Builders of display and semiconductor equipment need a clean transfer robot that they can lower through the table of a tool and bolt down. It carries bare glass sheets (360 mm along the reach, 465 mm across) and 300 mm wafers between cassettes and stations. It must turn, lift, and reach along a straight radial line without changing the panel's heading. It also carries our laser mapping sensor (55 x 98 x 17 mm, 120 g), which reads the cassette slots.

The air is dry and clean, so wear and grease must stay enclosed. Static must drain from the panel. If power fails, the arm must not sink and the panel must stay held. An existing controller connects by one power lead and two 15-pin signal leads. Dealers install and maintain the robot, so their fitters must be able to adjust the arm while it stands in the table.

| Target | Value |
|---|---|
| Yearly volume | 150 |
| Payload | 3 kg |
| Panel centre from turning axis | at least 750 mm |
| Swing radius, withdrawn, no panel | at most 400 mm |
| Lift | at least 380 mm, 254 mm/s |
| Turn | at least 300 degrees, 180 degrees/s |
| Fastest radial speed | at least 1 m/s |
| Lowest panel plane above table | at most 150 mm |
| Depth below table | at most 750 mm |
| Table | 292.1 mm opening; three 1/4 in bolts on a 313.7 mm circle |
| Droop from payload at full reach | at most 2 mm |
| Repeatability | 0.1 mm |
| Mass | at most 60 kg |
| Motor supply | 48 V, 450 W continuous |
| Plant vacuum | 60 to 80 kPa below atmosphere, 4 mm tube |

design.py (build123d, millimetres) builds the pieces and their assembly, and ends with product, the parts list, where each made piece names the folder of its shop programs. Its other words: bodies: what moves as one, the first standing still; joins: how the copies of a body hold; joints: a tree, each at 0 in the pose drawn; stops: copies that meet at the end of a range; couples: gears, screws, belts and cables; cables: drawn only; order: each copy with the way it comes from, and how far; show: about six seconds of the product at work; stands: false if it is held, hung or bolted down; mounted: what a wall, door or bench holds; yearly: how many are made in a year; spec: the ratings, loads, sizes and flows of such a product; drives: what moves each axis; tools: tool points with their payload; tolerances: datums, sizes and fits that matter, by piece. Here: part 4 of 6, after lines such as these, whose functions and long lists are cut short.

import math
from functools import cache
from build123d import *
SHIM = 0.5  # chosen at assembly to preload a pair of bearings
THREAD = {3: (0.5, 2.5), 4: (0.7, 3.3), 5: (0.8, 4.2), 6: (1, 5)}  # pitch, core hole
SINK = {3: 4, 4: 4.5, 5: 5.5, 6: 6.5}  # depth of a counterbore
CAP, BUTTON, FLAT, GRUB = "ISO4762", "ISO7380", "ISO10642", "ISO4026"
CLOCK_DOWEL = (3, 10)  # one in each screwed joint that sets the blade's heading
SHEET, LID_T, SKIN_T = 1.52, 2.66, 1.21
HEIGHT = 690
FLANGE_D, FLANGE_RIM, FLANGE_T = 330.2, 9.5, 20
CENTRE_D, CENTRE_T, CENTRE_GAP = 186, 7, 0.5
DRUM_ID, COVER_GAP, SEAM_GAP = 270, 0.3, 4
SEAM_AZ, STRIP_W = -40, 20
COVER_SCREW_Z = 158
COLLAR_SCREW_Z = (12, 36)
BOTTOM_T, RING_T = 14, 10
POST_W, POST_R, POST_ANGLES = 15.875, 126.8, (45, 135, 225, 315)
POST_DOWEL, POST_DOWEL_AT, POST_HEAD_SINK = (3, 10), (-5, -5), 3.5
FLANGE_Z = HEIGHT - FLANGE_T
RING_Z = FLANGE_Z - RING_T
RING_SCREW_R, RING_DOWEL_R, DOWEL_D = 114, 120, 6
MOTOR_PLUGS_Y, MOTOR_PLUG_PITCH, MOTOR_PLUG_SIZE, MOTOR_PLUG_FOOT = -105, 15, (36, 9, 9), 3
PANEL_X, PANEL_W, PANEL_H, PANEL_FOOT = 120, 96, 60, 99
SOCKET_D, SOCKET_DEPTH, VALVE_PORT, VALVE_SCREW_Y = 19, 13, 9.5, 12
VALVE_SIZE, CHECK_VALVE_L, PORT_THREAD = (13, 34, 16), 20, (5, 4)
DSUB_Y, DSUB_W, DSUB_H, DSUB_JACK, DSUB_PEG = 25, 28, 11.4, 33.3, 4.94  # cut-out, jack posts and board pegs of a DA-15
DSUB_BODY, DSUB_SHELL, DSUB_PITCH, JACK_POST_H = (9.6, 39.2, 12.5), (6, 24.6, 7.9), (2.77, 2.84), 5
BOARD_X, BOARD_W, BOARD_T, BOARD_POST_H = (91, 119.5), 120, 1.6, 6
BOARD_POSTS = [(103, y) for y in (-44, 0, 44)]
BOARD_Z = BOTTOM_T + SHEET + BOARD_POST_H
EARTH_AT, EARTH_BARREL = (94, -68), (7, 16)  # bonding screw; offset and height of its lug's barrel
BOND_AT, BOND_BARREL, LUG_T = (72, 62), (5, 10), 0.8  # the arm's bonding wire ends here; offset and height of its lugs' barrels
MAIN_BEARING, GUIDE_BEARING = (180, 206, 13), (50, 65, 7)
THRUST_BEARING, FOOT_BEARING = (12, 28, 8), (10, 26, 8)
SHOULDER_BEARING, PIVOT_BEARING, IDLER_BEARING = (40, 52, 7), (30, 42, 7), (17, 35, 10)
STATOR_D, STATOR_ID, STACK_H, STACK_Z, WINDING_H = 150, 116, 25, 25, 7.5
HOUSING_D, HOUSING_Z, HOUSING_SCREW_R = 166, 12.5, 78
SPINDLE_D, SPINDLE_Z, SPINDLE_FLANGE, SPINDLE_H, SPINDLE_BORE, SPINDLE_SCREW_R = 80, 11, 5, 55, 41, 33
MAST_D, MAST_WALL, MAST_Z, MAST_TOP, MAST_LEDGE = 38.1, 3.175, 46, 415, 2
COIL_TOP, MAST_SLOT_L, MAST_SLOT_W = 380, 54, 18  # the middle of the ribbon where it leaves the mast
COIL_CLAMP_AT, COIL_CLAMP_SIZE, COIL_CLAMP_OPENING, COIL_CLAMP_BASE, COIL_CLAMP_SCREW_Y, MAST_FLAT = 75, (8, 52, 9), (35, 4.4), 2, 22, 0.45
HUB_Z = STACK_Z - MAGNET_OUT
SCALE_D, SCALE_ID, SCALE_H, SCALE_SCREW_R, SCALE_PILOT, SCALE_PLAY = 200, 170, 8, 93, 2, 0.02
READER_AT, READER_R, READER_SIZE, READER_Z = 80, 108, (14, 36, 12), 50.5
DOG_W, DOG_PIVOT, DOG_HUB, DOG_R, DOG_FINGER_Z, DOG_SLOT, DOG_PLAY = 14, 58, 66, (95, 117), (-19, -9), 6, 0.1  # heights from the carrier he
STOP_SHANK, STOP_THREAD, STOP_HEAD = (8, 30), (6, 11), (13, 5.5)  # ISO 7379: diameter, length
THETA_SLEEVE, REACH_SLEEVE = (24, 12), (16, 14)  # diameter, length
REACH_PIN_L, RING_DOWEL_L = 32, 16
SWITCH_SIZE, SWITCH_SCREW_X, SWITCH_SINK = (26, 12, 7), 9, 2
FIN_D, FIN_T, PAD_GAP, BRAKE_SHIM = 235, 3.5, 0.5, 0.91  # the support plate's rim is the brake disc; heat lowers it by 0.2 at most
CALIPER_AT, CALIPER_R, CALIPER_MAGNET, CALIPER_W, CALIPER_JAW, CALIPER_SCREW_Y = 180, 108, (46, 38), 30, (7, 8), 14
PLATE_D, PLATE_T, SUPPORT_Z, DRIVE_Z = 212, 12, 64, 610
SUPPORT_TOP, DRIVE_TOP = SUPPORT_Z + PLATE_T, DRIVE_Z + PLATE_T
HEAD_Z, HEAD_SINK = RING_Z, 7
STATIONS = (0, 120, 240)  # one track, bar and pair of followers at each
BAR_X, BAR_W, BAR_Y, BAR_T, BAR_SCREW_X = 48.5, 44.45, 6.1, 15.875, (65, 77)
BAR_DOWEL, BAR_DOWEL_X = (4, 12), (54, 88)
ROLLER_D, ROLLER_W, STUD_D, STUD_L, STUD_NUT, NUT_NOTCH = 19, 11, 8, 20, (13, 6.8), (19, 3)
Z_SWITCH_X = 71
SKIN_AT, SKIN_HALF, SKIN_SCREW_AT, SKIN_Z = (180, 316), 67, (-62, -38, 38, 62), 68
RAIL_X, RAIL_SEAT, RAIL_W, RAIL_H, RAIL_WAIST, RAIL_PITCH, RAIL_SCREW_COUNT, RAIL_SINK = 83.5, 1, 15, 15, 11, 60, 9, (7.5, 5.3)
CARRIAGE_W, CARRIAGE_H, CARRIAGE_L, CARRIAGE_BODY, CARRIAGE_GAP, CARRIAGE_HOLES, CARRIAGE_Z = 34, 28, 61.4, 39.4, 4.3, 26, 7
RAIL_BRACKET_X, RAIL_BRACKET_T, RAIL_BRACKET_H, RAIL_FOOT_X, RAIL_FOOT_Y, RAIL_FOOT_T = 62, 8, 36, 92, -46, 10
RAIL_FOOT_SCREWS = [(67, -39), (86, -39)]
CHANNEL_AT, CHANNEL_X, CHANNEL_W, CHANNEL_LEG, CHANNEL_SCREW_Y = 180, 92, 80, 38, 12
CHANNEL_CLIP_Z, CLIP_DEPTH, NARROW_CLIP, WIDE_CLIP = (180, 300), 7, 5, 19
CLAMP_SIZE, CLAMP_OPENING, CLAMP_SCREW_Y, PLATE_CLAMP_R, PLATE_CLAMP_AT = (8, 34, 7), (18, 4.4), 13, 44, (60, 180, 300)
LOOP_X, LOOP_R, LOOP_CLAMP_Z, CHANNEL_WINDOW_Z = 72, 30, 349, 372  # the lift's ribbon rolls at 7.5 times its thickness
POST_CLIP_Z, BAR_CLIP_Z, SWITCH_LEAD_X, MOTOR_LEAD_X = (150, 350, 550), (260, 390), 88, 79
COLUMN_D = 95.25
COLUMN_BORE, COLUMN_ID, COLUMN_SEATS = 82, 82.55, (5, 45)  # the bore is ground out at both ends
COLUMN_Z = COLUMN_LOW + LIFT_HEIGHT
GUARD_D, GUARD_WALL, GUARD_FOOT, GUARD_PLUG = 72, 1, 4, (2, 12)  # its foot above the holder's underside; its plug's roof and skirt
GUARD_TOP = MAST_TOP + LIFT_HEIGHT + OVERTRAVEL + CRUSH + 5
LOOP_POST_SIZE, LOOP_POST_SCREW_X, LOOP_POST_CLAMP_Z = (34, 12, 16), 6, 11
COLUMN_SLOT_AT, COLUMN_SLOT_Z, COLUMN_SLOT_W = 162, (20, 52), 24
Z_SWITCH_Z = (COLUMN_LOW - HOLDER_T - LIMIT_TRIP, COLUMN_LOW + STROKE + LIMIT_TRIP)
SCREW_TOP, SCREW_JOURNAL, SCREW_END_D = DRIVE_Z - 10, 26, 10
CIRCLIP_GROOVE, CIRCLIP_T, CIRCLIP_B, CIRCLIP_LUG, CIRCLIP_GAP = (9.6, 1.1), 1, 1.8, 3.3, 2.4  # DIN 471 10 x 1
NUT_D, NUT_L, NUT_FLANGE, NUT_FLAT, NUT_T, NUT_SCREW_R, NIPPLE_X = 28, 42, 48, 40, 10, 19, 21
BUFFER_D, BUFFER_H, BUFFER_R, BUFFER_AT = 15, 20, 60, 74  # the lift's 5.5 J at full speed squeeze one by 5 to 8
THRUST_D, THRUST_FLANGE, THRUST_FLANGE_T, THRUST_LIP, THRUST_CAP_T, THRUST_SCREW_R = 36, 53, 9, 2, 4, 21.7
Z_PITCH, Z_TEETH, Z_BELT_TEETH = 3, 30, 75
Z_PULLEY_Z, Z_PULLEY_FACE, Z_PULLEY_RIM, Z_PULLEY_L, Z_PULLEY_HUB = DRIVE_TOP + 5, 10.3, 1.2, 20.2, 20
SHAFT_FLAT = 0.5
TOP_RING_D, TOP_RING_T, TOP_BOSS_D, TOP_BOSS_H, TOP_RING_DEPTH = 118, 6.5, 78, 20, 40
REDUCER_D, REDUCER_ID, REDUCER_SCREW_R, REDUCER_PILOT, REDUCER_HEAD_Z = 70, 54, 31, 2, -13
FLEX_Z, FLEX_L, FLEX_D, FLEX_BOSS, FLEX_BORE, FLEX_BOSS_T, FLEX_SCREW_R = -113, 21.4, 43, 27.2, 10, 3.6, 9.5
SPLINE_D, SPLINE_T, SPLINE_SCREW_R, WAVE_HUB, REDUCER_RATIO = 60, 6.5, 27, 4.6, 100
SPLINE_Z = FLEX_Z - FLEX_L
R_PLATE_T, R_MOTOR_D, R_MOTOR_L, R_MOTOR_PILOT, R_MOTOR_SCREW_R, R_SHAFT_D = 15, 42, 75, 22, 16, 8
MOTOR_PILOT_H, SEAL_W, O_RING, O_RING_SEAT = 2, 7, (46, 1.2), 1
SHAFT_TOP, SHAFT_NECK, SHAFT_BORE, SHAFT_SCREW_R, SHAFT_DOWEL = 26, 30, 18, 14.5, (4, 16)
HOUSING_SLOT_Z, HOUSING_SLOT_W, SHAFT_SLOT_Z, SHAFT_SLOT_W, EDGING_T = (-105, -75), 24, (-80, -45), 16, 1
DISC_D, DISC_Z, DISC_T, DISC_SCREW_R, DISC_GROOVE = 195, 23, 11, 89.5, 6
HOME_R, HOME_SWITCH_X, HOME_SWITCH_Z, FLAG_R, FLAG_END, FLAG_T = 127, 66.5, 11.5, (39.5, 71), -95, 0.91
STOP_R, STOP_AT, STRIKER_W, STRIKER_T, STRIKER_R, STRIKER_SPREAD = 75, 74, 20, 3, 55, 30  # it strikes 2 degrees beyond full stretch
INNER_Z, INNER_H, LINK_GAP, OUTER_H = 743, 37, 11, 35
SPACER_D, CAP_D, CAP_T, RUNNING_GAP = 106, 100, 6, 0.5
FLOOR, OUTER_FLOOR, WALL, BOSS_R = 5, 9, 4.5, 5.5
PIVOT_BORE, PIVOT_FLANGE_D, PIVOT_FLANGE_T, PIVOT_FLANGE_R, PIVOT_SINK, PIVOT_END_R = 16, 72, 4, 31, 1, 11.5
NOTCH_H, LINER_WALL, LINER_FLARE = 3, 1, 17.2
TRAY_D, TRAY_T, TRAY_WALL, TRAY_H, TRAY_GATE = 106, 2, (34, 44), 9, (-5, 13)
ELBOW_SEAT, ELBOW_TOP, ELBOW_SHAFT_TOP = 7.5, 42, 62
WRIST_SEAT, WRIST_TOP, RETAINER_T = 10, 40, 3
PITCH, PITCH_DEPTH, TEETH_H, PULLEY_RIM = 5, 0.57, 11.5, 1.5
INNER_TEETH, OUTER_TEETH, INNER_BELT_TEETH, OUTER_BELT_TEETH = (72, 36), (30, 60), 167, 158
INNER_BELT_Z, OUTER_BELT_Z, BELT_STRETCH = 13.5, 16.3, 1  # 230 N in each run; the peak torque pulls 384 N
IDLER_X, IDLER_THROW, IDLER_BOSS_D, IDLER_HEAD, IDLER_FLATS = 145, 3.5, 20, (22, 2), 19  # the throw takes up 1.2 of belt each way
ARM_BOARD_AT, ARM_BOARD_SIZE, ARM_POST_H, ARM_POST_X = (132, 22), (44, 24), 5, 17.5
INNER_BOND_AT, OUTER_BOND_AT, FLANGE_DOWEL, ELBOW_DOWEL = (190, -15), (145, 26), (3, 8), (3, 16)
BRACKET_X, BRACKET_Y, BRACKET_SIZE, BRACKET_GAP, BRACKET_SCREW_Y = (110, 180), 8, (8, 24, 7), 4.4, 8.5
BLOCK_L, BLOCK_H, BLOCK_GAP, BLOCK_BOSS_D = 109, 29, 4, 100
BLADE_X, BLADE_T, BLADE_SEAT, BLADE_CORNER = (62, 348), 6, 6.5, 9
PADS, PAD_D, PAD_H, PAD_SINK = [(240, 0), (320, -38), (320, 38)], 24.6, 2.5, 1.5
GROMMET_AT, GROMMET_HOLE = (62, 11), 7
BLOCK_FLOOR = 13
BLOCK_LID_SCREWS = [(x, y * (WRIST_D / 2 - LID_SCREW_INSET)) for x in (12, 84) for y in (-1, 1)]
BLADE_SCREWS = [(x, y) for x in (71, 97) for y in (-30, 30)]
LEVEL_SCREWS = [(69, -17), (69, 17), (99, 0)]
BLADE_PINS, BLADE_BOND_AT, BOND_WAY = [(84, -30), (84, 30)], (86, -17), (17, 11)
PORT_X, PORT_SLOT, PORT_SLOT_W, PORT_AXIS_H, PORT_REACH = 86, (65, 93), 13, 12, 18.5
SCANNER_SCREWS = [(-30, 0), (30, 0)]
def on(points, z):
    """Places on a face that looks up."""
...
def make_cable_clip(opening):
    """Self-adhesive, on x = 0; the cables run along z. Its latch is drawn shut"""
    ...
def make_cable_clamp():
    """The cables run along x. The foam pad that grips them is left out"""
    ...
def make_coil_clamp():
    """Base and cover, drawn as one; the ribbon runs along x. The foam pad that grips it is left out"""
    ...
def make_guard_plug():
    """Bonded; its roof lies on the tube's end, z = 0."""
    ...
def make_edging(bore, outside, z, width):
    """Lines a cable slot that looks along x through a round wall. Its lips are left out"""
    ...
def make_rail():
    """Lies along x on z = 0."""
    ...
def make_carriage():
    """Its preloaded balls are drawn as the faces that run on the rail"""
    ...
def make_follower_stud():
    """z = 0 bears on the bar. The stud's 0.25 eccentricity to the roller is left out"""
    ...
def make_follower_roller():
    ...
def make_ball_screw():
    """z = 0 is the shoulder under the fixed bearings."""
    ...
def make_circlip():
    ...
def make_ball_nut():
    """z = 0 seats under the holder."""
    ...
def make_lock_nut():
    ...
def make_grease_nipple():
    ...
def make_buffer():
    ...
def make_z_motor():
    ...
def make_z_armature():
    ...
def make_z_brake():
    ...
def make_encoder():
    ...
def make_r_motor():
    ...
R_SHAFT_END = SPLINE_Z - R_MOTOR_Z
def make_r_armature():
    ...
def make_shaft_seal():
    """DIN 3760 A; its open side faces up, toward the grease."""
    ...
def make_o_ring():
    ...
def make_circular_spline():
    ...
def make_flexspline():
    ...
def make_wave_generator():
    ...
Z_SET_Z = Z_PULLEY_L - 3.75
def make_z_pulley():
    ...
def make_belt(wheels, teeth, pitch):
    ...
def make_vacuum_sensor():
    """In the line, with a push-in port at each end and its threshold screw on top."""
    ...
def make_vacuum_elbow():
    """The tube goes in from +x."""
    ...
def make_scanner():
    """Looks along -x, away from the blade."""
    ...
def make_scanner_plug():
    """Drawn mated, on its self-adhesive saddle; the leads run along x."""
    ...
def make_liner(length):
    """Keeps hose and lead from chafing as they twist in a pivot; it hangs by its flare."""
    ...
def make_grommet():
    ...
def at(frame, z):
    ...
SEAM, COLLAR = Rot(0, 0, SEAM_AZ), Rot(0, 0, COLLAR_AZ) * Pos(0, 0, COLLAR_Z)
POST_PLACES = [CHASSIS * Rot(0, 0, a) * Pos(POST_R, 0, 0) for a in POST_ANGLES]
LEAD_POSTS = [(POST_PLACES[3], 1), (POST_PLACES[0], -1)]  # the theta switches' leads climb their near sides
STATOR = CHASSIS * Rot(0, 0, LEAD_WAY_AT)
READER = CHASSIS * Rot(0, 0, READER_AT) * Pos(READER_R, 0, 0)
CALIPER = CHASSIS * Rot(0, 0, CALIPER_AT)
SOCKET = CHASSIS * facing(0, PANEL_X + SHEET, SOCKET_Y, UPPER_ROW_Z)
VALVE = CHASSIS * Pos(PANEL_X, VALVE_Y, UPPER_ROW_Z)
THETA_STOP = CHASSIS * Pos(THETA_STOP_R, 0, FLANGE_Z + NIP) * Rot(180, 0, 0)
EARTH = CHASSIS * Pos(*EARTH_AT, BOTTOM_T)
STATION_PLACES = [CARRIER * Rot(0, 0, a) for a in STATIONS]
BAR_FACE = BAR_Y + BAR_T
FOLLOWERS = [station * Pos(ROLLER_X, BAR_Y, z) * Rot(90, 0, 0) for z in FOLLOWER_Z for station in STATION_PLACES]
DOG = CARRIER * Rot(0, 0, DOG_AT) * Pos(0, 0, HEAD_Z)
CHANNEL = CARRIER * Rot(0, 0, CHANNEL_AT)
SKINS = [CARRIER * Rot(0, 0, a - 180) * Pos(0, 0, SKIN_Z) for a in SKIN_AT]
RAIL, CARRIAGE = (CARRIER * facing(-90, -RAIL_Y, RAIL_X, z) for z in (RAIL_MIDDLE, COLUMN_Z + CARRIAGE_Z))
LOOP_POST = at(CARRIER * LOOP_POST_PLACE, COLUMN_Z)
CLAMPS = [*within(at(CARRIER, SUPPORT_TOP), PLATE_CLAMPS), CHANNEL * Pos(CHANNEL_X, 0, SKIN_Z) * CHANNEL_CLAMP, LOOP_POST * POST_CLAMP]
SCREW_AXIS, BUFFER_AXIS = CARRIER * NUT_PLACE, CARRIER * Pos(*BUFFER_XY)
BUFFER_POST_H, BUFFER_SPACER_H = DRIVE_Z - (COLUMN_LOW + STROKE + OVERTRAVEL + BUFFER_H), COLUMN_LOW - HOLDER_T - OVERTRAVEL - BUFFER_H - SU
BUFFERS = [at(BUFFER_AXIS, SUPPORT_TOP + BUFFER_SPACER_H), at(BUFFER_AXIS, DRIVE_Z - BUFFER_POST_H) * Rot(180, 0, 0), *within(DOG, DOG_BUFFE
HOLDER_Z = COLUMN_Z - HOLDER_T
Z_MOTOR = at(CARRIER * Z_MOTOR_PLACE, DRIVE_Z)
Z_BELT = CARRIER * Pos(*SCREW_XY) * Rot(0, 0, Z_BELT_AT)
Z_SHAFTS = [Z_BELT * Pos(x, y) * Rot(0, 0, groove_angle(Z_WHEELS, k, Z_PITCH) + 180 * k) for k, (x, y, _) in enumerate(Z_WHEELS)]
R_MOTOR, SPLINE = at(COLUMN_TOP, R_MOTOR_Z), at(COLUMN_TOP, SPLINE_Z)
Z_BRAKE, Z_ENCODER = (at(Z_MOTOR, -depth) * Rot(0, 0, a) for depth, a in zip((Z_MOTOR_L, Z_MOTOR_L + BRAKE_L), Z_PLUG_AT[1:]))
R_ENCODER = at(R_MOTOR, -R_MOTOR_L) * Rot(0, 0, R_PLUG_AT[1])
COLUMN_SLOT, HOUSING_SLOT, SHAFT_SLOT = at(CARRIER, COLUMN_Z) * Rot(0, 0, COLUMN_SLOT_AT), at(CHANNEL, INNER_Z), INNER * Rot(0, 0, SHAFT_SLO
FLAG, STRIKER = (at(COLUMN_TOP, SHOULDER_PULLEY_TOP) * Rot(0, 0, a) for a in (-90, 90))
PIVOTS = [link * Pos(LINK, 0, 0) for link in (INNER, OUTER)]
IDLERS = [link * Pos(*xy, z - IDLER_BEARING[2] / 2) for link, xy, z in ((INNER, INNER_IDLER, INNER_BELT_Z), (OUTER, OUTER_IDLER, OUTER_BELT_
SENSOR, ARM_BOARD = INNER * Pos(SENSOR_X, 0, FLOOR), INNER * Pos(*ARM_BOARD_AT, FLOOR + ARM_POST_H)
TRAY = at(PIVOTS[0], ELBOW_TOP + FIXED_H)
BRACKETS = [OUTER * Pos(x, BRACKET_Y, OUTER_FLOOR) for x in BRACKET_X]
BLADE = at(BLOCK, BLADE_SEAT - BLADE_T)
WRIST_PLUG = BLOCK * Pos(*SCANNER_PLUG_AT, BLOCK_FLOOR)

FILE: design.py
BOND_LUGS = [CHASSIS * Pos(*BOND_AT, BOTTOM_T), INNER * Pos(*INNER_BOND_AT, FLOOR), OUTER * Pos(*OUTER_BOND_AT, OUTER_FLOOR), BLADE * Pos(*BLADE_BOND_AT, BLADE_T) * Rot(0, 0, 180)]
CLOCK_DOWELS = [*within(PIVOTS[0], on(END_PIN, ELBOW_SHAFT_TOP - CLOCK_DOWEL[1] / 2)), *within(WRIST, on(NECK_PIN, WRIST_TOP - CLOCK_DOWEL[1] / 2)),
                *within(BLOCK, on(BLADE_PINS, BLOCK_FLOOR - CLOCK_DOWEL[1]))]
SWITCHES = [*within(at(CHASSIS, RING_Z), THETA_SWITCHES), *[STATION_PLACES[2] * facing(90, BAR_FACE, -Z_SWITCH_X, z) for z in Z_SWITCH_Z]]
NARROW_CLIPS = [*[post * Pos(0, side * POST_W / 2, z) * Rot(0, 0, side * 90) for post, side in LEAD_POSTS for z in POST_CLIP_Z],
                *[STATION_PLACES[2] * Pos(SWITCH_LEAD_X, BAR_FACE, z) * Rot(0, 0, 90) for z in BAR_CLIP_Z]]
WIDE_CLIPS = [*[STATION_PLACES[0] * Pos(MOTOR_LEAD_X, BAR_FACE, z) * Rot(0, 0, 90) for z in BAR_CLIP_Z],
              *[CHANNEL * Pos(LOOP_X, CHANNEL_W / 2 + SHEET, z) * Rot(0, 0, 90) for z in CHANNEL_CLIP_Z]]
LONG_DOWEL = (BAR_DOWEL[0], BAR_DOWEL[1] + PLATE_T)
BEARINGS = {  # sizes, places
    "Main": (MAIN_BEARING, [at(CARRIER, FLANGE_Z)]),
    "Guide": (GUIDE_BEARING, [at(CARRIER, GUIDE_Z)]),
    "Thrust": (THRUST_BEARING, [at(SCREW_AXIS, SCREW_TOP + k * THRUST_BEARING[2]) for k in (0, 1)]),
    "Foot": (FOOT_BEARING, [at(SCREW_AXIS, SUPPORT_TOP - FOOT_BEARING[2])]),
    "Shoulder": (SHOULDER_BEARING, [at(COLUMN_TOP, z) for z in (-TOP_RING_DEPTH, TOP_BOSS_H - SHOULDER_BEARING[2])]),
    "Elbow": (PIVOT_BEARING, [at(PIVOTS[0], z) for z in (ELBOW_SEAT, ELBOW_TOP - PIVOT_BEARING[2])]),
    "Wrist": (PIVOT_BEARING, [at(PIVOTS[1], z) for z in (WRIST_SEAT, WRIST_TOP - PIVOT_BEARING[2])]),
    "Idler": (IDLER_BEARING, IDLERS)}


def switch_screws(switches):
    return [place for switch in switches for place in within(switch, on(SWITCH_SCREWS, SWITCH_SIZE[2] - SWITCH_SINK))]


def clamp_screws(clamps):
    return [place for clamp in clamps for place in within(clamp, on(CLAMP_SCREWS, CLAMP_SIZE[2]))]


SCREWS = {  # body, standard, thread, length, places; set screws and all screws of moving bodies go in with low-outgassing thread locker
    "Post foot screw": ("chassis", CAP, 6, 16, within(CHASSIS, under(POSTS, SINK[6]))),
    "Post head screw": ("chassis", BUTTON, 6, 16, within(CHASSIS, on(POSTS, FLANGE_Z - POST_HEAD_SINK))),
    "Flange screw": ("chassis", CAP, 5, 20, within(CHASSIS, under(RING_SCREWS, RING_Z))),
    "Jackscrew": ("chassis", GRUB, 6, 8, within(CHASSIS, on(JACKS, HEIGHT - FLANGE_RIM + 8))),
    "Seam screw": ("chassis", BUTTON, 3, 12, [facing(SEAM_AZ, STRIP_R + SHEET, 0, z) for z in SEAM_Z]),
    "Drum screw": ("chassis", BUTTON, 3, 10, [facing(SEAM_AZ + a, STRIP_R, 0, COVER_SCREW_Z) for a in COVER_SCREW_AT]),
    "Rim screw": ("chassis", BUTTON, 3, 8, [facing(SEAM_AZ + a, STRIP_R, 0, z) for z in RIM_SCREW_Z for a in RIM_SCREW_AT]),
    "Collar screw": ("chassis", GRUB, 4, 8, [COLLAR * facing(a, STRIP_R + 8, 0, z) for a in STATIONS for z in COLLAR_SCREW_Z]),
    "Stator screw": ("chassis", CAP, 4, 16, within(CHASSIS, under(HOUSING_SCREWS, SINK[4]))),
    "Spindle screw": ("chassis", CAP, 4, 12, within(CHASSIS, on(SPINDLE_SCREWS, SPINDLE_Z + SPINDLE_FLANGE))),
    "Reader block screw": ("chassis", CAP, 4, 16, within(CHASSIS, under(READER_BLOCK_SCREWS, SINK[4]))),
    "Reader screw": ("chassis", CAP, 3, 16, within(READER, on(READER_SCREWS, READER_Z + READER_SIZE[2] - SINK[3]))),
    "Theta brake screw": ("chassis", CAP, 5, 16, within(CALIPER, under(CALIPER_SCREWS, SINK[5]))),
    "Panel screw": ("chassis", CAP, 3, 16, within(CHASSIS, under(BOARD_POSTS, SINK[3]))),
    "Earth screw": ("chassis", CAP, 4, 8, [at(EARTH, LUG_T)]),
    "Frame bond screw": ("chassis", BUTTON, 3, 6, [at(BOND_LUGS[0], LUG_T)]),
    "Coil clamp screw": ("chassis", BUTTON, 3, 12, within(CHASSIS * COIL_CLAMP, on(COIL_CLAMP_SCREWS, COIL_CLAMP_SIZE[2]))),
    "Motor plug screw": ("chassis", CAP, 3, 10, within(CHASSIS, on(MOTOR_PLUG_SCREWS, BOTTOM_T + MOTOR_PLUG_FOOT))),
    "Valve screw": ("chassis", BUTTON, 3, 8, [VALVE * facing(0, SHEET, way * VALVE_SCREW_Y, 0) for way in (-1, 1)]),
    "Theta switch screw": ("chassis", BUTTON, 3, 10, switch_screws(SWITCHES[:2])),
    "Hub screw": ("carrier", CAP, 5, 16, within(CARRIER, on(HUB_SCREWS, SUPPORT_TOP - SINK[5]))),
    "Scale screw": ("carrier", CAP, 4, 12, within(CARRIER, on(SCALE_SCREWS, SUPPORT_TOP - SINK[4]))),
    "Bar screw": ("carrier", CAP, 6, 20, within(CARRIER, under(BAR_SCREWS, SUPPORT_Z + SINK[6]))),
    "Head bolt": ("carrier", CAP, 6, 80, within(CARRIER, on(BAR_SCREWS, HEAD_Z + HEAD_H - HEAD_SINK))),
    "Centre ring screw": ("carrier", FLAT, 4, 16, within(CARRIER, on(CENTRE_SCREWS, HEIGHT))),
    "Dog screw": ("carrier", CAP, 5, 35, within(DOG, under(DOG_SCREWS, DOG_LOW))),
    "Z switch screw": ("carrier", BUTTON, 3, 10, switch_screws(SWITCHES[2:])),
    "Channel screw": ("carrier", BUTTON, 3, 8, [CHANNEL * facing(0, CHANNEL_X + SHEET, y, SKIN_Z + z) for y, z in CHANNEL_HOLES]),
    "Skin screw": ("carrier", BUTTON, 3, 8, [skin * facing(180 + a, PLATE_D / 2 + SKIN_T, 0, z) for skin in SKINS for a, z in SKIN_HOLES]),
    "Rail screw": ("carrier", CAP, 4, 20, within(RAIL, on(RAIL_SCREWS, RAIL_H - RAIL_SINK[1]))),
    "Plate clamp screw": ("carrier", BUTTON, 3, 12, clamp_screws(CLAMPS[:3])),
    "Channel clamp screw": ("carrier", BUTTON, 3, 12, clamp_screws(CLAMPS[3:4])),
    "Thrust cap screw": ("carrier", FLAT, 4, 25, within(SCREW_AXIS, on(THRUST_SCREWS, DRIVE_TOP + THRUST_CAP_T))),
    "Z motor screw": ("carrier", CAP, 4, 20, within(Z_MOTOR, on(Z_MOTOR_SCREWS, PLATE_T))),
    "Screw pulley grub": ("ball screw", GRUB, 4, 6, [Z_SHAFTS[0] * facing(0, SCREW_END_D / 2 - SHAFT_FLAT + 6, 0, Z_PULLEY_Z + Z_SET_Z)]),
    "Motor pulley grub": ("z rotor", GRUB, 4, 6, [Z_SHAFTS[1] * facing(0, SCREW_END_D / 2 - SHAFT_FLAT + 6, 0, Z_PULLEY_Z + Z_SET_Z)]),
    "Holder screw": ("column", CAP, 4, 20, within(CARRIER, under(COLUMN_SCREWS, HOLDER_Z))),
    "Ball nut screw": ("column", BUTTON, 5, 20, within(SCREW_AXIS, under(NUT_SCREWS, HOLDER_Z - NUT_T))),
    "Carriage screw": ("column", BUTTON, 4, 12, within(CARRIAGE, on(CARRIAGE_SCREWS, CARRIAGE_H + RAIL_BRACKET_T))),
    "Rail bracket screw": ("column", CAP, 5, 20, within(CARRIER, on(RAIL_FOOT_SCREWS, COLUMN_Z + RAIL_FOOT_T))),
    "Loop post screw": ("column", CAP, 4, 25, within(LOOP_POST, on(LOOP_POST_SCREWS, LOOP_POST_SIZE[2]))),
    "Loop clamp screw": ("column", BUTTON, 3, 12, clamp_screws(CLAMPS[4:])),
    "Column top screw": ("column", CAP, 4, 25, within(COLUMN_TOP, on(COLUMN_SCREWS, SHOULDER_PULLEY_TOP - SINK[4]))),
    "Reducer screw": ("column", CAP, 4, 35, within(COLUMN_TOP, on(REDUCER_SCREWS, REDUCER_HEAD_Z))),
    "Spline screw": ("column", CAP, 3, 30, within(R_MOTOR, under(SPLINE_SCREWS, 0))),
    "R motor screw": ("column", CAP, 3, 16, within(R_MOTOR, on(R_MOTOR_SCREWS, R_PLATE_T - O_RING_SEAT - SINK[3]))),
    "Flag screw": ("column", BUTTON, 3, 8, within(FLAG, on(FLAG_SCREWS, FLAG_T))),
    "Striker screw": ("column", FLAT, 4, 12, within(STRIKER, on(STRIKER_SCREWS, STRIKER_T))),
    "Wave generator screw": ("r rotor", BUTTON, 4, 10, [at(SPLINE, 1)]),
    "Flexspline screw": ("inner link", CAP, 5, 10, within(INNER, under(FLEX_SCREWS, FLEX_Z - FLEX_BOSS_T))),
    "Shoulder screw": ("inner link", CAP, 4, 12, within(INNER, on(SHAFT_SCREWS, DISC_Z + DISC_T - SINK[4]))),
    "Disc screw": ("inner link", CAP, 5, 16, within(INNER, on(DISC_SCREWS, DISC_Z + DISC_T - SINK[5]))),
    "Home switch screw": ("inner link", BUTTON, 3, 10, switch_screws([INNER * HOME_SWITCH])),
    "Sensor screw": ("inner link", BUTTON, 3, 6, within(SENSOR, on(SENSOR_SCREWS, 2))),
    "Arm board screw": ("inner link", BUTTON, 3, 5, within(ARM_BOARD, on(ARM_POSTS, BOARD_T))),
    "Inner bond screw": ("inner link", BUTTON, 3, 5, [at(BOND_LUGS[1], LUG_T)]),
    "Inner idler screw": ("inner link", CAP, 4, 20, [IDLERS[0] * Pos(IDLER_THROW, 0, IDLER_BEARING[2] + IDLER_HEAD[1])]),
    "Elbow shaft screw": ("inner link", BUTTON, 4, 8, within(PIVOTS[0], on(PIVOT_SCREWS, FLOOR - PIVOT_SINK))),
    "Elbow cap screw": ("inner link", FLAT, 3, 10, within(PIVOTS[0], under(CAP_SCREWS, -CAP_T))),
    "Inner cover screw": ("inner link", FLAT, 3, 8, within(INNER, on(INNER_LID_SCREWS, INNER_H))),
    "Fixed pulley screw": ("inner link", CAP, 3, 16, within(TRAY, on(PIVOT_ENDS, TRAY_T))),
    "Elbow screw": ("outer link", CAP, 4, 20, within(OUTER, on(NECK_SCREWS, FLOOR))),
    "Spacer screw": ("outer link", BUTTON, 4, 16, within(OUTER, on(SPACER_SCREWS, OUTER_FLOOR))),
    "Outer bond screw": ("outer link", BUTTON, 3, 5, [at(BOND_LUGS[2], LUG_T)]),
    "Outer idler screw": ("outer link", CAP, 4, 20, [IDLERS[1] * Pos(IDLER_THROW, 0, IDLER_BEARING[2] + IDLER_HEAD[1])]),
    "Bracket screw": ("outer link", BUTTON, 3, 12, [place for bracket in BRACKETS for place in within(bracket, on(BRACKET_SCREWS, BRACKET_SIZE[2]))]),

    "Wrist shaft screw": ("outer link", BUTTON, 4, 8, within(PIVOTS[1], on(PIVOT_SCREWS, FLOOR - PIVOT_SINK))),
    "Wrist cap screw": ("outer link", FLAT, 3, 10, within(PIVOTS[1], under(CAP_SCREWS, -CAP_T))),
    "Retainer screw": ("outer link", CAP, 3, 10, within(PIVOTS[1], on(PIVOT_ENDS, WRIST_TOP + SHIM + RETAINER_T))),
    "Outer cover screw": ("outer link", FLAT, 3, 8, within(OUTER, on(OUTER_LID_SCREWS, OUTER_H))),
    "Wrist screw": ("wrist", CAP, 4, 20, within(BLOCK, on(NECK_SCREWS, BLOCK_FLOOR))),
    "Blade screw": ("wrist", CAP, 4, 12, within(BLOCK, on(BLADE_SCREWS, BLOCK_FLOOR))),
    "Blade bond screw": ("wrist", BUTTON, 3, 6, [at(BOND_LUGS[3], LUG_T)]),
    "Levelling screw": ("wrist", GRUB, 4, 5, within(BLOCK, on(LEVEL_SCREWS, BLADE_SEAT + 5))),
    "Scanner screw": ("wrist", BUTTON, 3, 8, within(BLOCK, under(SCANNER_SCREWS, BLOCK_H - LID_T))),
    "Wrist cover screw": ("wrist", FLAT, 3, 8, within(BLOCK, on(BLOCK_LID_SCREWS, BLOCK_H)))}


def screws(name):
    _, standard, size, length, places = SCREWS[name]
    return [place * make_screw(standard, size, length) for place in places]


def rings(make, name):
    sizes, places = BEARINGS[name]
    return [place * make(sizes) for place in places]


def inner_shim(bearing):
    return make_ring(bearing[0] + 0.1, ring_od(bearing), SHIM)


if __name__ == "__main__":
    post, bar, web, skin = make_post(), make_carrier_bar(), make_carrier_web(), make_carrier_skin()
    pad, bracket, cap, eccentric = make_suction_pad(), make_hose_bracket(), make_pivot_cap(), make_idler_eccentric()
    assembly = Compound(children=[
        CHASSIS * make_bottom_flange(),  # Bottom flange-1
        *[at(place, BOTTOM_T) * post for place in POST_PLACES],  # Post
        *[place * make_dowel(*POST_DOWEL) for z in (BOTTOM_T, RING_Z) for place in within(CHASSIS, on(POST_PINS, z - POST_DOWEL[1] / 2))],  # Post dowel
        at(CHASSIS, RING_Z) * make_chassis_ring(),  # Chassis ring-1
        at(CHASSIS, FLANGE_Z) * make_top_flange(),  # Top flange-1
        *[place * make_dowel(DOWEL_D, RING_DOWEL_L) for place in within(CHASSIS, on(RING_DOWELS, FLANGE_Z - RING_DOWEL_L / 2))],  # Flange dowel
        at(SEAM, COVER_GAP) * make_drum_cover(),  # Drum cover-1
        at(SEAM, COVER_GAP) * Rot(0, 0, 180) * make_seam_strip(),  # Seam strip-1
        COLLAR * make_collar(),  # Collar-1
        CHASSIS * Pos(PANEL_X, 0, BOTTOM_T) * make_connector_panel(),  # Connector panel-1
        *[place * make_standoff(3, 5.5, BOARD_POST_H, 6) for place in within(CHASSIS, under(BOARD_POSTS, BOARD_Z))],  # Board post
        *[place * make_nut(3, 5.5, 2.4) for place in within(CHASSIS, on(BOARD_POSTS, BOARD_Z + BOARD_T))],  # Board nut
        CHASSIS * Pos(BOARD_X[0], 0, BOARD_Z) * make_interface_board(),  # Interface board-1
        CHASSIS * Pos(PANEL_X, -DSUB_Y, BOARD_Z + BOARD_T) * make_dsub(male=True),  # Encoder plug-1
        CHASSIS * Pos(PANEL_X, DSUB_Y, BOARD_Z + BOARD_T) * make_dsub(male=False),  # Signal socket-1
        *[CHASSIS * facing(0, PANEL_X + SHEET, y, BOTTOM_T + DSUB_Z) * make_standoff(3, 4.75, JACK_POST_H, 6) for y in JACK_POSTS],  # Jack post
        SOCKET * make_power_socket(),  # Power socket-1
        at(SOCKET, -SHEET - 3) * Rot(0, 0, 30) * make_nut(SOCKET_D, SOCKET_D + 3, 3),  # Socket nut-1
        EARTH * make_lug(4, EARTH_BARREL),  # Earth lug-1
        *[place * make_lug(3, BOND_BARREL) for place in BOND_LUGS],  # Bond lug
        at(CHASSIS, BOTTOM_T) * make_motor_plugs(),  # Motor plugs-1
        VALVE * make_valve(),  # Vacuum valve-1
        VALVE * facing(0, 0, 0, 0) * make_check_valve(),  # Check valve-1
        at(CHASSIS, HOUSING_Z) * make_stator_housing(),  # Stator housing-1
        at(STATOR, STACK_Z) * make_stator(),  # Theta stator-1
        at(STATOR, STACK_Z) * make_windings(),  # Theta windings-1
        at(CHASSIS, SPINDLE_Z) * make_spindle(),  # Spindle-1
        at(CHASSIS, MAST_Z) * make_cable_mast(),  # Cable mast-1
        CHASSIS * make_edging(MAST_BORE, MAST_D, MAST_SLOT_Z, MAST_SLOT_W),  # Mast edging-1
        CHASSIS * COIL_CLAMP * make_coil_clamp(),  # Coil clamp-1
        CALIPER * Pos(CALIPER_R, 0, BOTTOM_T) * make_brake_shim(),  # Brake shim-1
        at(CALIPER, BOTTOM_T + BRAKE_SHIM) * make_theta_brake(),  # Theta brake-1
        at(READER, BOTTOM_T) * make_reader_block(),  # Reader block-1
        at(READER, READER_Z) * make_reader(),  # Theta reader-1
        THETA_STOP * make_stop_screw(),  # Theta stop screw-1
        at(THETA_STOP, STOP_SHANK[1] - THETA_SLEEVE[1]) * make_ring(STOP_SHANK[0], *THETA_SLEEVE),  # Theta sleeve-1
        *[place * make_photo_switch() for place in SWITCHES],  # Photo switch
        *[place * make_cable_clip(NARROW_CLIP) for place in NARROW_CLIPS],  # Narrow clip
        *[place * make_cable_clip(WIDE_CLIP) for place in WIDE_CLIPS],  # Wide clip
        *[place * make_cable_clamp() for place in CLAMPS],  # Cable clamp
        *[place * make_nut(3, 5.5, 2.4) for place in within(CLAMPS[3], under(CLAMP_SCREWS, -SHEET))],  # Clamp nut
        at(CARRIER, HUB_Z) * make_rotor_hub(),  # Rotor hub-1
        at(CARRIER, HUB_Z) * make_rotor(),  # Theta rotor-1
        at(CARRIER, SUPPORT_Z - SCALE_H) * make_scale_ring(),  # Theta scale-1
        at(CARRIER, SUPPORT_Z) * make_support_plate(),  # Support plate-1
        STATION_PLACES[0] * Pos(BAR_X, BAR_Y, SUPPORT_TOP) * make_rail_bar(),  # Rail bar-1
        *[station * Pos(BAR_X, BAR_Y, SUPPORT_TOP) * bar for station in STATION_PLACES[1:]],  # Carrier bar
        *[place * make_dowel(*BAR_DOWEL) for z in (SUPPORT_TOP, HEAD_Z) for place in within(CARRIER, on(BAR_PINS, z - BAR_DOWEL[1] / 2))],  # Bar dowel
        *[place * make_dowel(*LONG_DOWEL) for place in within(CARRIER, on(BAR_PINS, DRIVE_Z - BAR_DOWEL[1] / 2))],  # Drive plate dowel
        *[place * skin for place in SKINS],  # Carrier skin
        RAIL * make_rail(),  # Lift rail-1
        CARRIAGE * make_carriage(),  # Lift carriage-1
        at(CARRIER, COLUMN_Z) * make_rail_bracket(),  # Rail bracket-1
        at(CARRIER, DRIVE_Z) * make_drive_plate(),  # Drive plate-1
        *[station * Pos(BAR_X, BAR_Y, DRIVE_TOP) * web for station in STATION_PLACES],  # Carrier web
        at(CARRIER, HEAD_Z) * make_carrier_head(),  # Carrier head-1
        at(CARRIER, HEIGHT - CENTRE_T) * make_centre_ring(),  # Centre ring-1
        DOG * make_dog_yoke(),  # Dog yoke-1
        DOG * make_theta_dog(),  # Theta dog-1
        DOG * Pos(DOG_PIVOT, 0, DOG_SLOT) * Rot(180, 0, 0) * make_stop_screw(),  # Dog pivot screw-1
        CHANNEL * Pos(CHANNEL_X, 0, SKIN_Z) * make_cable_channel(),  # Cable channel-1
        *[place * make_follower_stud() for place in FOLLOWERS],  # Follower stud
        *[place * make_follower_roller() for place in FOLLOWERS],  # Follower roller
        *[at(place, NUT_NOTCH[1] - BAR_T - STUD_NUT[1]) * make_nut(STUD_D, *STUD_NUT) for place in FOLLOWERS],  # Follower nut
        *[place * make_buffer() for place in BUFFERS],  # Buffer
        at(BUFFER_AXIS, SUPPORT_TOP) * make_ring(4.3, BUFFER_D, BUFFER_SPACER_H),  # Buffer spacer-1
        at(BUFFER_AXIS, DRIVE_Z) * Rot(180, 0, 0) * make_standoff(4, 8, BUFFER_POST_H, 8),  # Buffer post-1
        at(SCREW_AXIS, THRUST_Z) * make_screw_housing(),  # Screw housing-1
        at(SCREW_AXIS, THRUST_TOP) * make_ring(20, THRUST_BEARING[1] - 0.1, SHIM),  # Thrust shim-1
        at(SCREW_AXIS, THRUST_TOP + SHIM) * make_screw_cap(),  # Screw cap-1
        at(Z_SHAFTS[0], SCREW_TOP) * make_ball_screw(),  # Ball screw-1
        at(Z_SHAFTS[0], THRUST_TOP) * make_lock_nut(),  # Lock nut-1
        at(Z_SHAFTS[0], SUPPORT_TOP - FOOT_BEARING[2] - CIRCLIP_T) * make_circlip(),  # Foot circlip-1
        Z_MOTOR * make_z_motor(),  # Z motor-1
        Z_BRAKE * make_z_brake(),  # Z brake-1
        Z_ENCODER * make_encoder(),  # Z encoder-1
        at(Z_SHAFTS[1], DRIVE_Z) * make_z_armature(),  # Z armature-1
        *[at(shaft, Z_PULLEY_Z) * make_z_pulley() for shaft in Z_SHAFTS],  # Z pulley
        at(Z_BELT, Z_PULLEY_Z + Z_PULLEY_RIM + Z_PULLEY_FACE / 2) * make_belt(Z_WHEELS, Z_BELT_TEETH, Z_PITCH),  # Z belt-1
        at(CARRIER, COLUMN_Z) * make_lift_column(),  # Lift column-1
        COLUMN_SLOT * make_edging(COLUMN_BORE, COLUMN_D, COLUMN_SLOT_Z, COLUMN_SLOT_W),  # Column edging-1
        at(CARRIER, HOLDER_Z) * make_nut_holder(),  # Nut holder-1
        at(CARRIER, GUARD_Z) * make_coil_guard(),  # Coil guard-1
        at(CARRIER, GUARD_TOP) * make_guard_plug(),  # Guard plug-1
        LOOP_POST * make_loop_post(),  # Loop post-1
        at(SCREW_AXIS, HOLDER_Z) * make_ball_nut(),  # Ball nut-1
        SCREW_AXIS * Pos(NIPPLE_X, 0, COLUMN_Z) * make_grease_nipple(),  # Grease nipple-1
        COLUMN_TOP * make_top_ring(),  # Top ring-1
        SPLINE * make_reducer_housing(),  # Reducer housing-1
        HOUSING_SLOT * make_edging(REDUCER_ID, REDUCER_D, HOUSING_SLOT_Z, HOUSING_SLOT_W),  # Housing edging-1
        *[at(SPLINE, z) * make_o_ring() for z in (O_RING_SEAT / 2, -SPLINE_T - O_RING_SEAT / 2)],  # Spline O-ring
        SPLINE * make_circular_spline(),  # Circular spline-1
        at(INNER, SPLINE_Z) * make_flexspline(),  # Flexspline-1
        SPLINE * make_wave_generator(),  # Wave generator-1
        SPLINE * make_ring(4.3, 12, 1),  # Wave generator washer-1
        R_MOTOR * make_motor_flange(),  # Motor flange-1
        at(R_MOTOR, MOTOR_PILOT_H) * make_shaft_seal(),  # Shaft seal-1
        R_MOTOR * make_r_motor(),  # R motor-1
        R_ENCODER * make_encoder(),  # R encoder-1
        R_MOTOR * make_r_armature(),  # R armature-1
        at(COLUMN_TOP, TOP_RING_T) * make_shoulder_pulley(),  # Shoulder pulley-1
        FLAG * make_home_flag(),  # Home flag-1
        STRIKER * make_reach_striker(),  # Reach striker-1
        at(INNER, FLEX_Z) * make_shoulder_shaft(),  # Shoulder shaft-1
        SHAFT_SLOT * make_edging(SHAFT_BORE, SHAFT_NECK, SHAFT_SLOT_Z, SHAFT_SLOT_W),  # Shaft edging-1
        *[place * make_dowel(*SHAFT_DOWEL) for place in within(INNER, on(SHAFT_DOWELS, SHAFT_TOP - 9))],  # Shoulder dowel
        at(INNER, TOP_BOSS_H) * inner_shim(SHOULDER_BEARING),  # Shoulder shim-1
        at(INNER, DISC_Z) * make_shoulder_disc(),  # Shoulder disc-1
        INNER * make_inner_link(),  # Inner link-1
        at(INNER, INNER_H - LID_T) * make_inner_cover(),  # Inner cover-1
        at(INNER, INNER_BELT_Z) * make_belt(INNER_WHEELS, INNER_BELT_TEETH, PITCH),  # Inner belt-1
        *[place * make_dowel(DOWEL_D, REACH_PIN_L) for place in within(INNER, on(STOP_PINS, 0))],  # Reach stop pin
        *[place * make_ring(DOWEL_D, *REACH_SLEEVE) for place in within(INNER, on(STOP_PINS, FLOOR))],  # Reach sleeve
        INNER * HOME_SWITCH * make_home_switch(),  # Home switch-1
        SENSOR * make_vacuum_sensor(),  # Vacuum sensor-1
        *[place * make_standoff(3, 5.5, ARM_POST_H, FLOOR) for place in within(ARM_BOARD, on(ARM_POSTS, -ARM_POST_H))],  # Arm board post
        ARM_BOARD * make_arm_board(),  # Arm board-1
        *[place * eccentric for place in IDLERS],  # Idler eccentric
        *[at(pivot, -CAP_T) * cap for pivot in PIVOTS],  # Pivot cap
        PIVOTS[0] * make_elbow_shaft(),  # Elbow shaft-1
        PIVOTS[0] * Pos(*FLANGE_PIN[0], -PIVOT_FLANGE_T) * make_dowel(*FLANGE_DOWEL),  # Elbow shaft dowel-1
        ELBOW * Pos(*NECK_PIN[0], ELBOW_TOP - CLOCK_DOWEL[1] / 2) * make_dowel(*ELBOW_DOWEL),  # Elbow dowel-1
        *[place * make_dowel(*CLOCK_DOWEL) for place in CLOCK_DOWELS],  # Clock dowel
        *[at(pivot, z) * inner_shim(PIVOT_BEARING) for pivot, z in zip(PIVOTS, (ELBOW_TOP, WRIST_TOP))],  # Pivot shim
        at(PIVOTS[0], ELBOW_TOP) * make_fixed_pulley(),  # Fixed pulley-1
        TRAY * make_coil_tray(),  # Coil tray-1
        at(PIVOTS[0], NOTCH_H) * make_liner(ELBOW_TOP + FIXED_H + TRAY_T - NOTCH_H),  # Elbow liner-1
        at(ELBOW, ELBOW_SEAT) * make_elbow_pulley(),  # Elbow pulley-1
        at(ELBOW, SPACER_Z) * make_elbow_spacer(),  # Elbow spacer-1
        OUTER * make_outer_link(),  # Outer link-1
        at(OUTER, OUTER_H - LID_T) * make_outer_cover(),  # Outer cover-1
        at(OUTER, OUTER_BELT_Z) * make_belt(OUTER_WHEELS, OUTER_BELT_TEETH, PITCH),  # Outer belt-1
        *[place * bracket for place in BRACKETS],  # Hose bracket
        PIVOTS[1] * make_wrist_shaft(),  # Wrist shaft-1
        at(PIVOTS[1], WRIST_TOP + SHIM) * make_wrist_retainer(),  # Wrist retainer-1
        at(PIVOTS[1], NOTCH_H) * make_liner(WRIST_TOP + SHIM + RETAINER_T - NOTCH_H),  # Wrist liner-1
        at(WRIST, WRIST_SEAT) * make_wrist_pulley(),  # Wrist pulley-1
        BLOCK * make_wrist_block(),  # Wrist block-1
        WRIST_PLUG * make_scanner_plug(),  # Scanner plug-1

        at(BLOCK, BLOCK_H - LID_T) * make_wrist_cover(),  # Wrist cover-1
        BLOCK * Pos(*GROMMET_AT, BLOCK_H - LID_T) * make_grommet(),  # Grommet-1
        at(BLOCK, BLOCK_H) * make_scanner(),  # Laser scanner-1
        BLADE * make_blade(),  # Blade-1
        BLADE * make_closing_strip(),  # Closing strip-1
        *[place * pad for place in within(BLADE, on(PADS, BLADE_T - PAD_SINK))],  # Suction pad
        BLADE * Pos(PORT_X, 0, BLADE_T) * Rot(0, 0, 180) * make_vacuum_elbow(),  # Vacuum elbow-1
        *rings(make_inner_ring, "Main"),  # Main inner ring
        *rings(make_outer_ring, "Main"),  # Main outer ring
        *rings(make_inner_ring, "Guide"),  # Guide inner ring
        *rings(make_outer_ring, "Guide"),  # Guide outer ring
        *rings(make_inner_ring, "Thrust"),  # Thrust inner ring
        *rings(make_outer_ring, "Thrust"),  # Thrust outer ring
        *rings(make_inner_ring, "Foot"),  # Foot inner ring
        *rings(make_outer_ring, "Foot"),  # Foot outer ring
        *rings(make_inner_ring, "Shoulder"),  # Shoulder inner ring
        *rings(make_outer_ring, "Shoulder"),  # Shoulder outer ring
        *rings(make_inner_ring, "Elbow"),  # Elbow inner ring
        *rings(make_outer_ring, "Elbow"),  # Elbow outer ring
        *rings(make_inner_ring, "Wrist"),  # Wrist inner ring
        *rings(make_outer_ring, "Wrist"),  # Wrist outer ring
        *rings(make_inner_ring, "Idler"),  # Idler inner ring
        *rings(make_outer_ring, "Idler"),  # Idler outer ring
        *screws("Post foot screw"),  # Post foot screw
        *screws("Post head screw"),  # Post head screw
        *screws("Flange screw"),  # Flange screw
        *screws("Jackscrew"),  # Jackscrew
        *screws("Seam screw"),  # Seam screw
        *screws("Drum screw"),  # Drum screw
        *screws("Rim screw"),  # Rim screw
        *screws("Collar screw"),  # Collar screw
        *screws("Stator screw"),  # Stator screw
        *screws("Spindle screw"),  # Spindle screw
        *screws("Reader block screw"),  # Reader block screw
        *screws("Reader screw"),  # Reader screw
        *screws("Theta brake screw"),  # Theta brake screw
        *screws("Panel screw"),  # Panel screw
        *screws("Earth screw"),  # Earth screw
        *screws("Frame bond screw"),  # Frame bond screw
        *screws("Coil clamp screw"),  # Coil clamp screw
        *screws("Motor plug screw"),  # Motor plug screw
        *screws("Valve screw"),  # Valve screw
        *screws("Theta switch screw"),  # Theta switch screw
        *screws("Hub screw"),  # Hub screw
        *screws("Scale screw"),  # Scale screw
        *screws("Bar screw"),  # Bar screw
        *screws("Head bolt"),  # Head bolt
        *screws("Centre ring screw"),  # Centre ring screw
        *screws("Dog screw"),  # Dog screw
        *screws("Z switch screw"),  # Z switch screw
        *screws("Channel screw"),  # Channel screw
        *screws("Skin screw"),  # Skin screw
        *screws("Rail screw"),  # Rail screw
        *screws("Plate clamp screw"),  # Plate clamp screw
        *screws("Channel clamp screw"),  # Channel clamp screw
        *screws("Thrust cap screw"),  # Thrust cap screw
        *screws("Z motor screw"),  # Z motor screw
        *screws("Screw pulley grub"),  # Screw pulley grub
        *screws("Motor pulley grub"),  # Motor pulley grub
        *screws("Holder screw"),  # Holder screw
        *screws("Ball nut screw"),  # Ball nut screw
        *screws("Carriage screw"),  # Carriage screw
        *screws("Rail bracket screw"),  # Rail bracket screw
        *screws("Loop post screw"),  # Loop post screw
        *screws("Loop clamp screw"),  # Loop clamp screw
        *screws("Column top screw"),  # Column top screw
        *screws("Reducer screw"),  # Reducer screw
        *screws("Spline screw"),  # Spline screw
        *screws("R motor screw"),  # R motor screw
        *screws("Flag screw"),  # Flag screw
        *screws("Striker screw"),  # Striker screw
        *screws("Wave generator screw"),  # Wave generator screw
        *screws("Flexspline screw"),  # Flexspline screw
        *screws("Shoulder screw"),  # Shoulder screw
        *screws("Disc screw"),  # Disc screw
        *screws("Home switch screw"),  # Home switch screw
        *screws("Sensor screw"),  # Sensor screw
        *screws("Arm board screw"),  # Arm board screw
        *screws("Inner bond screw"),  # Inner bond screw
        *screws("Inner idler screw"),  # Inner idler screw
        *screws("Elbow shaft screw"),  # Elbow shaft screw
        *screws("Elbow cap screw"),  # Elbow cap screw
        *screws("Inner cover screw"),  # Inner cover screw
        *screws("Fixed pulley screw"),  # Fixed pulley screw
        *screws("Elbow screw"),  # Elbow screw
        *screws("Spacer screw"),  # Spacer screw
        *screws("Outer bond screw"),  # Outer bond screw
        *screws("Outer idler screw"),  # Outer idler screw
        *screws("Bracket screw"),  # Bracket screw
        *screws("Wrist shaft screw"),  # Wrist shaft screw
        *screws("Wrist cap screw"),  # Wrist cap screw
        *screws("Retainer screw"),  # Retainer screw
        *screws("Outer cover screw"),  # Outer cover screw
        *screws("Wrist screw"),  # Wrist screw
        *screws("Blade screw"),  # Blade screw
        *screws("Blade bond screw"),  # Blade bond screw
        *screws("Levelling screw"),  # Levelling screw
        *screws("Scanner screw"),  # Scanner screw
        *screws("Wrist cover screw"),  # Wrist cover screw
    ])


# ======== The product ========
def copies(name, *numbers):
    return [f"{name}-{k}" for k in numbers or [1]]


def one_each(*names):
    return [f"{name}-1" for name in names]


def all_screws(name):
    return copies(name, *range(1, len(SCREWS[name][4]) + 1))


def point(frame, x=0, y=0, z=0):
    return [round(c, 3) for c in (frame * Pos(x, y, z)).position]


def way(frame, x=0, y=0, z=1):
    return [round(c, 5) for c in (frame * Pos(x, y, z)).position - frame.position]


ALUMINIUM, SHEET_METAL, STAINLESS = "aluminium 6061-T6", "aluminium 5052-H32", "stainless steel 303"
BLACK, SLATE, HARD, BRIGHT = "#303235 anodised aluminium", "#45484c anodised aluminium", "#6b6a60 anodised aluminium", "aluminium"
MADE = [
    (ALUMINIUM, BLACK, ["Bottom flange", "Top flange", "Centre ring", "Collar", "Inner link", "Outer link", "Elbow spacer", "Pivot cap"]),
    (ALUMINIUM, SLATE, ["Wrist block", "Blade"]),
    (ALUMINIUM, HARD, ["Support plate", "Shoulder pulley", "Elbow pulley", "Fixed pulley", "Wrist pulley"]),
    (SHEET_METAL, BLACK, ["Inner cover", "Outer cover"]),
    (SHEET_METAL, SLATE, ["Wrist cover", "Closing strip"]),
    (SHEET_METAL, "black paint", ["Drum cover", "Seam strip"]),
    (SHEET_METAL, BRIGHT, ["Connector panel", "Cable channel", "Carrier skin"]),
    (ALUMINIUM, BRIGHT, ["Chassis ring", "Stator housing", "Spindle", "Cable mast", "Rotor hub", "Reader block", "Theta dog", "Drive plate", "Rail bar", "Carrier bar", "Carrier web",
                         "Carrier head", "Screw housing", "Screw cap", "Nut holder", "Rail bracket", "Loop post", "Top ring", "Reducer housing", "Motor flange", "Shoulder disc",
                         "Reach striker", "Coil tray", "Wrist retainer", "Hose bracket", "Dog yoke", "Coil guard"]),
    (STAINLESS, "stainless steel", ["Shoulder shaft", "Elbow shaft", "Wrist shaft", "Idler eccentric"]),
    ("stainless steel 430", "stainless steel", ["Home flag"]),
    ("stainless steel 304", "stainless steel", ["Brake shim"]),
    ("mild steel S235", "nickel", ["Post"]),
    ("steel C45", "chrome", ["Lift column"]),
    ("rubber FKM", "black rubber", ["Suction pad"]),
    ("FR4", "green plastic", ["Interface board", "Arm board"])]


def bought(name, finish, material, grams, *threads):
    return {"bought": name, "finish": finish, "material": material, "grams": grams, **({"threads": list(threads)} if threads else {})}


def thread(male, d, start, end, pitch=None):
    return {"male": male, "d": d, "pitch": pitch or THREAD[d][0], "from": list(start), "to": list(end)}


def tapped_in(points, d, z0, z1):
    return [thread(False, d, (x, y, z0), (x, y, z1)) for x, y in points]


def standoff(size, height, stud, grams, material="brass"):
    return bought(f"hexagon standoff male-female M{size} x {height:g}", "nickel", material, grams, thread(True, size, (0, 0, 0), (0, 0, -stud)),
                  thread(False, size, (0, 0, height), (0, 0, max(0.5, height - 3 * size))))


THETA_MOTOR = "frameless torque motor 150 x 25, 48 V 4 A, 9 N m, with Hall sensors"
Z_SERVO = "DC servo motor 57 mm, 48 V 3.5 A, 0.4 N m, with 24 V 6 W spring brake, 1000 line encoder and keyed plugs"
R_SERVO = "DC servo motor 42 mm, 48 V 1.8 A, 0.15 N m, with 1000 line encoder and keyed plugs"
GUIDEWAY = f"profile rail guide size 15, {RAIL_L:g} long, with one preloaded and sealed carriage"
REDUCER, BALL_SCREW, FOLLOWER = "strain wave reducer, cup component set size 17, 100 to 1", "ball screw 16 x 5 with flanged nut, ends machined", "eccentric stud cam follower CFES 8, cylindrical tread, sealed"
BEARING_KINDS = {"Main": ("four-point thin-section bearing", 620), "Guide": ("ball bearing 61810-2RS", 52), "Thrust": ("angular contact ball bearing 7001-2RS", 22),
                 "Foot": ("ball bearing 6000-2RS", 19), "Shoulder": ("ball bearing 61808-2RS", 33), "Elbow": ("angular contact ball bearing 71806 AC, sealed, paired back to back", 25),
                 "Wrist": ("ball bearing 61806-2RS", 24), "Idler": ("ball bearing 6003-2RS", 39)}
BOUGHT = {
    "Flange dowel": {"bought": f"ISO2338 {DOWEL_D}x{RING_DOWEL_L}"},
    **{name: {"bought": "ISO2338 {}x{}".format(*sizes)} for name, sizes in (("Post dowel", POST_DOWEL), ("Bar dowel", BAR_DOWEL), ("Drive plate dowel", LONG_DOWEL),
                                                                            ("Clock dowel", CLOCK_DOWEL), ("Elbow dowel", ELBOW_DOWEL), ("Elbow shaft dowel", FLANGE_DOWEL))},
    "Shoulder dowel": {"bought": "ISO2338 {}x{}".format(*SHAFT_DOWEL)},
    **{name: bought("shoulder screw ISO 7379 8 x 30, M6, 12.9", "blackened steel", "steel", 19, thread(True, STOP_THREAD[0], (0, 0, 0), (0, 0, -STOP_THREAD[1])))
       for name in ("Theta stop screw", "Dog pivot screw")},
    "Reach stop pin": {"bought": f"ISO2338 {DOWEL_D}x{REACH_PIN_L}"},
    "Follower nut": {"bought": f"ISO4032 M{STUD_D}"},
    "Board nut": {"bought": "ISO4032 M3"},
    "Clamp nut": {"bought": "ISO4032 M3"},
    "Spline O-ring": {"bought": "ORING {}x{}".format(*O_RING)},
    "Shaft seal": bought("radial shaft seal DIN 3760 A 10 x 22 x 7, FKM", "black rubber", "rubber FKM", 4.6),
    "Theta sleeve": bought("polyurethane tube 24 x 8, 90 Shore A, cut to length", "black rubber", "TPU", 5.8),
    "Reach sleeve": bought("polyurethane tube 16 x 6, 90 Shore A, cut to length", "black rubber", "TPU", 2.9),
    "Thrust shim": bought("shim ring DIN 988 20 x 28, thickness to suit", "steel", "steel", 1.2),
    "Shoulder shim": bought("inner-ring shim for 61808, thickness to suit", "steel", "steel", 0.9),
    "Pivot shim": bought("inner-ring shim for 61806, thickness to suit", "steel", "steel", 0.7),
    "Wave generator washer": bought("large washer ISO 7093 M4, 12 x 1", "zinc steel", "steel", 0.8),
    "Earth lug": bought("crimp ring terminal M4", "zinc steel", "copper", 1),
    "Bond lug": bought("crimp ring terminal M3", "zinc steel", "copper", 0.5),
    "Board post": standoff(3, BOARD_POST_H, 6, 1.3),
    "Arm board post": standoff(3, ARM_POST_H, FLOOR, 1),
    "Buffer post": standoff(4, BUFFER_POST_H, 8, 12, "steel"),
    "Buffer spacer": bought(f"spacer washer 4.3 x {BUFFER_D} x {BUFFER_SPACER_H}", "aluminium", "aluminium", 1.3),
    "Jack post": standoff(3, JACK_POST_H, 6, 1),
    **{name: bought(f"right-angle D-sub {kind} DA-15 with M3 inserts", "nickel", "PBT-GF30", 11,
                    *[thread(False, 3, (0, y, DSUB_BODY[2] / 2), (-6, y, DSUB_BODY[2] / 2)) for y in (-DSUB_JACK / 2, DSUB_JACK / 2)])
       for name, kind in (("Encoder plug", "plug"), ("Signal socket", "socket"))},
    "Foot circlip": {**bought("circlip DIN 471 10 x 1", "blackened steel", "spring steel", 0.3), "flexible": True},
    "Power socket": bought("circular panel socket M19, 12 poles, 13 A", "nickel", "brass", 22, thread(True, SOCKET_D, (0, 0, 0), (0, 0, -8), 1)),
    "Motor plugs": bought("power header with three keyed plugs, 3 poles each, 13 A", "black plastic", "PA6", 22),
    "Socket nut": bought("panel nut M19 x 1", "nickel", "brass", 4, thread(False, SOCKET_D, (0, 0, 0), (0, 0, 3), 1)),
    "Vacuum valve": bought("3/2 solenoid valve for vacuum, normally open, 24 V 1 W, M5 inlet, 4 mm push-in outlet", "light grey plastic", "PBT-GF30", 24,
                           *[thread(False, 3, (0, y, 0), (-8, y, 0)) for y in (-VALVE_SCREW_Y, VALVE_SCREW_Y)], thread(False, PORT_THREAD[0], (0, 0, 0), (-PORT_THREAD[1] - 1.5, 0, 0))),
    "Check valve": bought("non-return valve for vacuum, M5 to 4 mm push-in, free toward the tube", "nickel", "brass", 7, thread(True, PORT_THREAD[0], (0, 0, 0), (0, 0, -PORT_THREAD[1]))),
    "Theta stator": bought(THETA_MOTOR, "steel", "steel", 877),
    "Theta windings": bought(THETA_MOTOR, "copper", "copper", 710),
    "Theta rotor": bought(THETA_MOTOR, "steel", "steel", 603),
    "Theta scale": bought("optical ring scale 200 mm with index", "stainless steel", "stainless steel", 500, *tapped_in(SCALE_SCREWS, 4, SCALE_H, 0)),
    "Theta reader": bought("optical encoder read head, 5 V", "black plastic", "aluminium", 15),
    "Theta brake": bought("spring-applied caliper brake, 180 N on the disc, both pads lift 0.5, released by 24 V 8 W", "zinc steel", "steel", 550, *tapped_in(CALIPER_SCREWS, 5, 0, 10)),
    "Home switch": bought("flat inductive proximity switch, 24 V, range 2.5 mm on steel and 1 mm on aluminium", "black plastic", "PBT-GF30", 5),
    "Photo switch": bought("reflective photo switch, 24 V", "black plastic", "PC", 3),
    "Narrow clip": bought("self-adhesive cable clip 5 mm", "white plastic", "PA6", 0.5),
    "Wide clip": bought("self-adhesive flat cable clip 19 mm", "white plastic", "PA6", 1),
    "Cable clamp": bought("screw-down flat cable clamp 18 mm, with foam pad", "white plastic", "PA6", 1.5),
    "Coil clamp": bought("screw-down flat cable clamp 35 mm, with base and foam pad", "white plastic", "PA6", 3),
    "Guard plug": bought(f"end plug for tube {GUARD_D} x {GUARD_WALL}", "black plastic", "ABS", 14),
    **{f"{name} edging": bought("rubber edging strip, cut to length", "black rubber", "rubber", 0.5) for name in ("Mast", "Column", "Housing", "Shaft")},
    "Lift rail": bought(GUIDEWAY, "steel", "steel", 770),
    "Lift carriage": bought(GUIDEWAY, "steel", "steel", 180, *tapped_in(CARRIAGE_SCREWS, 4, CARRIAGE_H, CARRIAGE_H - 5)),
    "Follower stud": bought(FOLLOWER, "steel", "steel", 19, thread(True, STUD_D, (0, 0, 10 - STUD_L), (0, 0, -STUD_L), 1.25)),
    "Follower roller": bought(FOLLOWER, "steel", "steel", 13),
    "Buffer": bought("polyurethane buffer 15 x 20, 90 Shore A, with M4 stud", "black rubber", "TPU", 7, thread(True, 4, (0, 0, 0), (0, 0, -10))),
    "Ball screw": bought(BALL_SCREW, "steel", "steel", 800, thread(True, THRUST_BEARING[0], (0, 0, 2 * THRUST_BEARING[2] - 1), (0, 0, SCREW_JOURNAL + 1), 1)),
    "Ball nut": bought(BALL_SCREW, "steel", "steel", 190),
    "Lock nut": bought("self-locking bearing nut M12 x 1", "blackened steel", "steel", 8, thread(False, THRUST_BEARING[0], (0, 0, 0), (0, 0, 8), 1)),
    "Grease nipple": bought("grease nipple DIN 71412 B, M6, 45 degrees", "zinc steel", "steel", 6, thread(True, 6, (0, 0, 0), (0, 0, -5.5))),
    "Z motor": bought(Z_SERVO, "black paint", "steel", 950, *tapped_in(Z_MOTOR_SCREWS, 4, 0, -10)),
    "Z armature": bought(Z_SERVO, "steel", "steel", 450),
    "Z brake": bought(Z_SERVO, "zinc steel", "steel", 300),
    "Z encoder": bought(Z_SERVO, "black plastic", "PC", 30),
    "Z pulley": bought("timing pulley HTD 3M, 30 teeth, 10 bore", "aluminium", "aluminium", 24, thread(False, 4, (Z_PULLEY_HUB / 2, 0, Z_SET_Z), (SCREW_END_D / 2, 0, Z_SET_Z))),
    "Z belt": bought(f"timing belt HTD {Z_BELT_TEETH * Z_PITCH}-3M-9", "black rubber", "rubber", 5),
    "Inner belt": bought(f"polyurethane timing belt HTD {INNER_BELT_TEETH * PITCH}-5M-10, high-flex steel cord, 780 N working pull", "black rubber", "TPU", 40),
    "Outer belt": bought(f"polyurethane timing belt HTD {OUTER_BELT_TEETH * PITCH}-5M-10, high-flex steel cord, 780 N working pull", "black rubber", "TPU", 38),
    "Circular spline": bought(REDUCER, "steel", "steel", 75),
    "Flexspline": bought(REDUCER, "steel", "steel", 30),
    "Wave generator": bought(REDUCER, "steel", "steel", 45),
    "R motor": bought(R_SERVO, "black paint", "steel", 340, *tapped_in(R_MOTOR_SCREWS, 3, 0, -8)),
    "R armature": bought(R_SERVO, "steel", "steel", 170, *tapped_in([(0, 0)], 4, R_SHAFT_END - 0.3, R_SHAFT_END - 10.5)),
    "R encoder": bought(R_SERVO, "black plastic", "PC", 30),
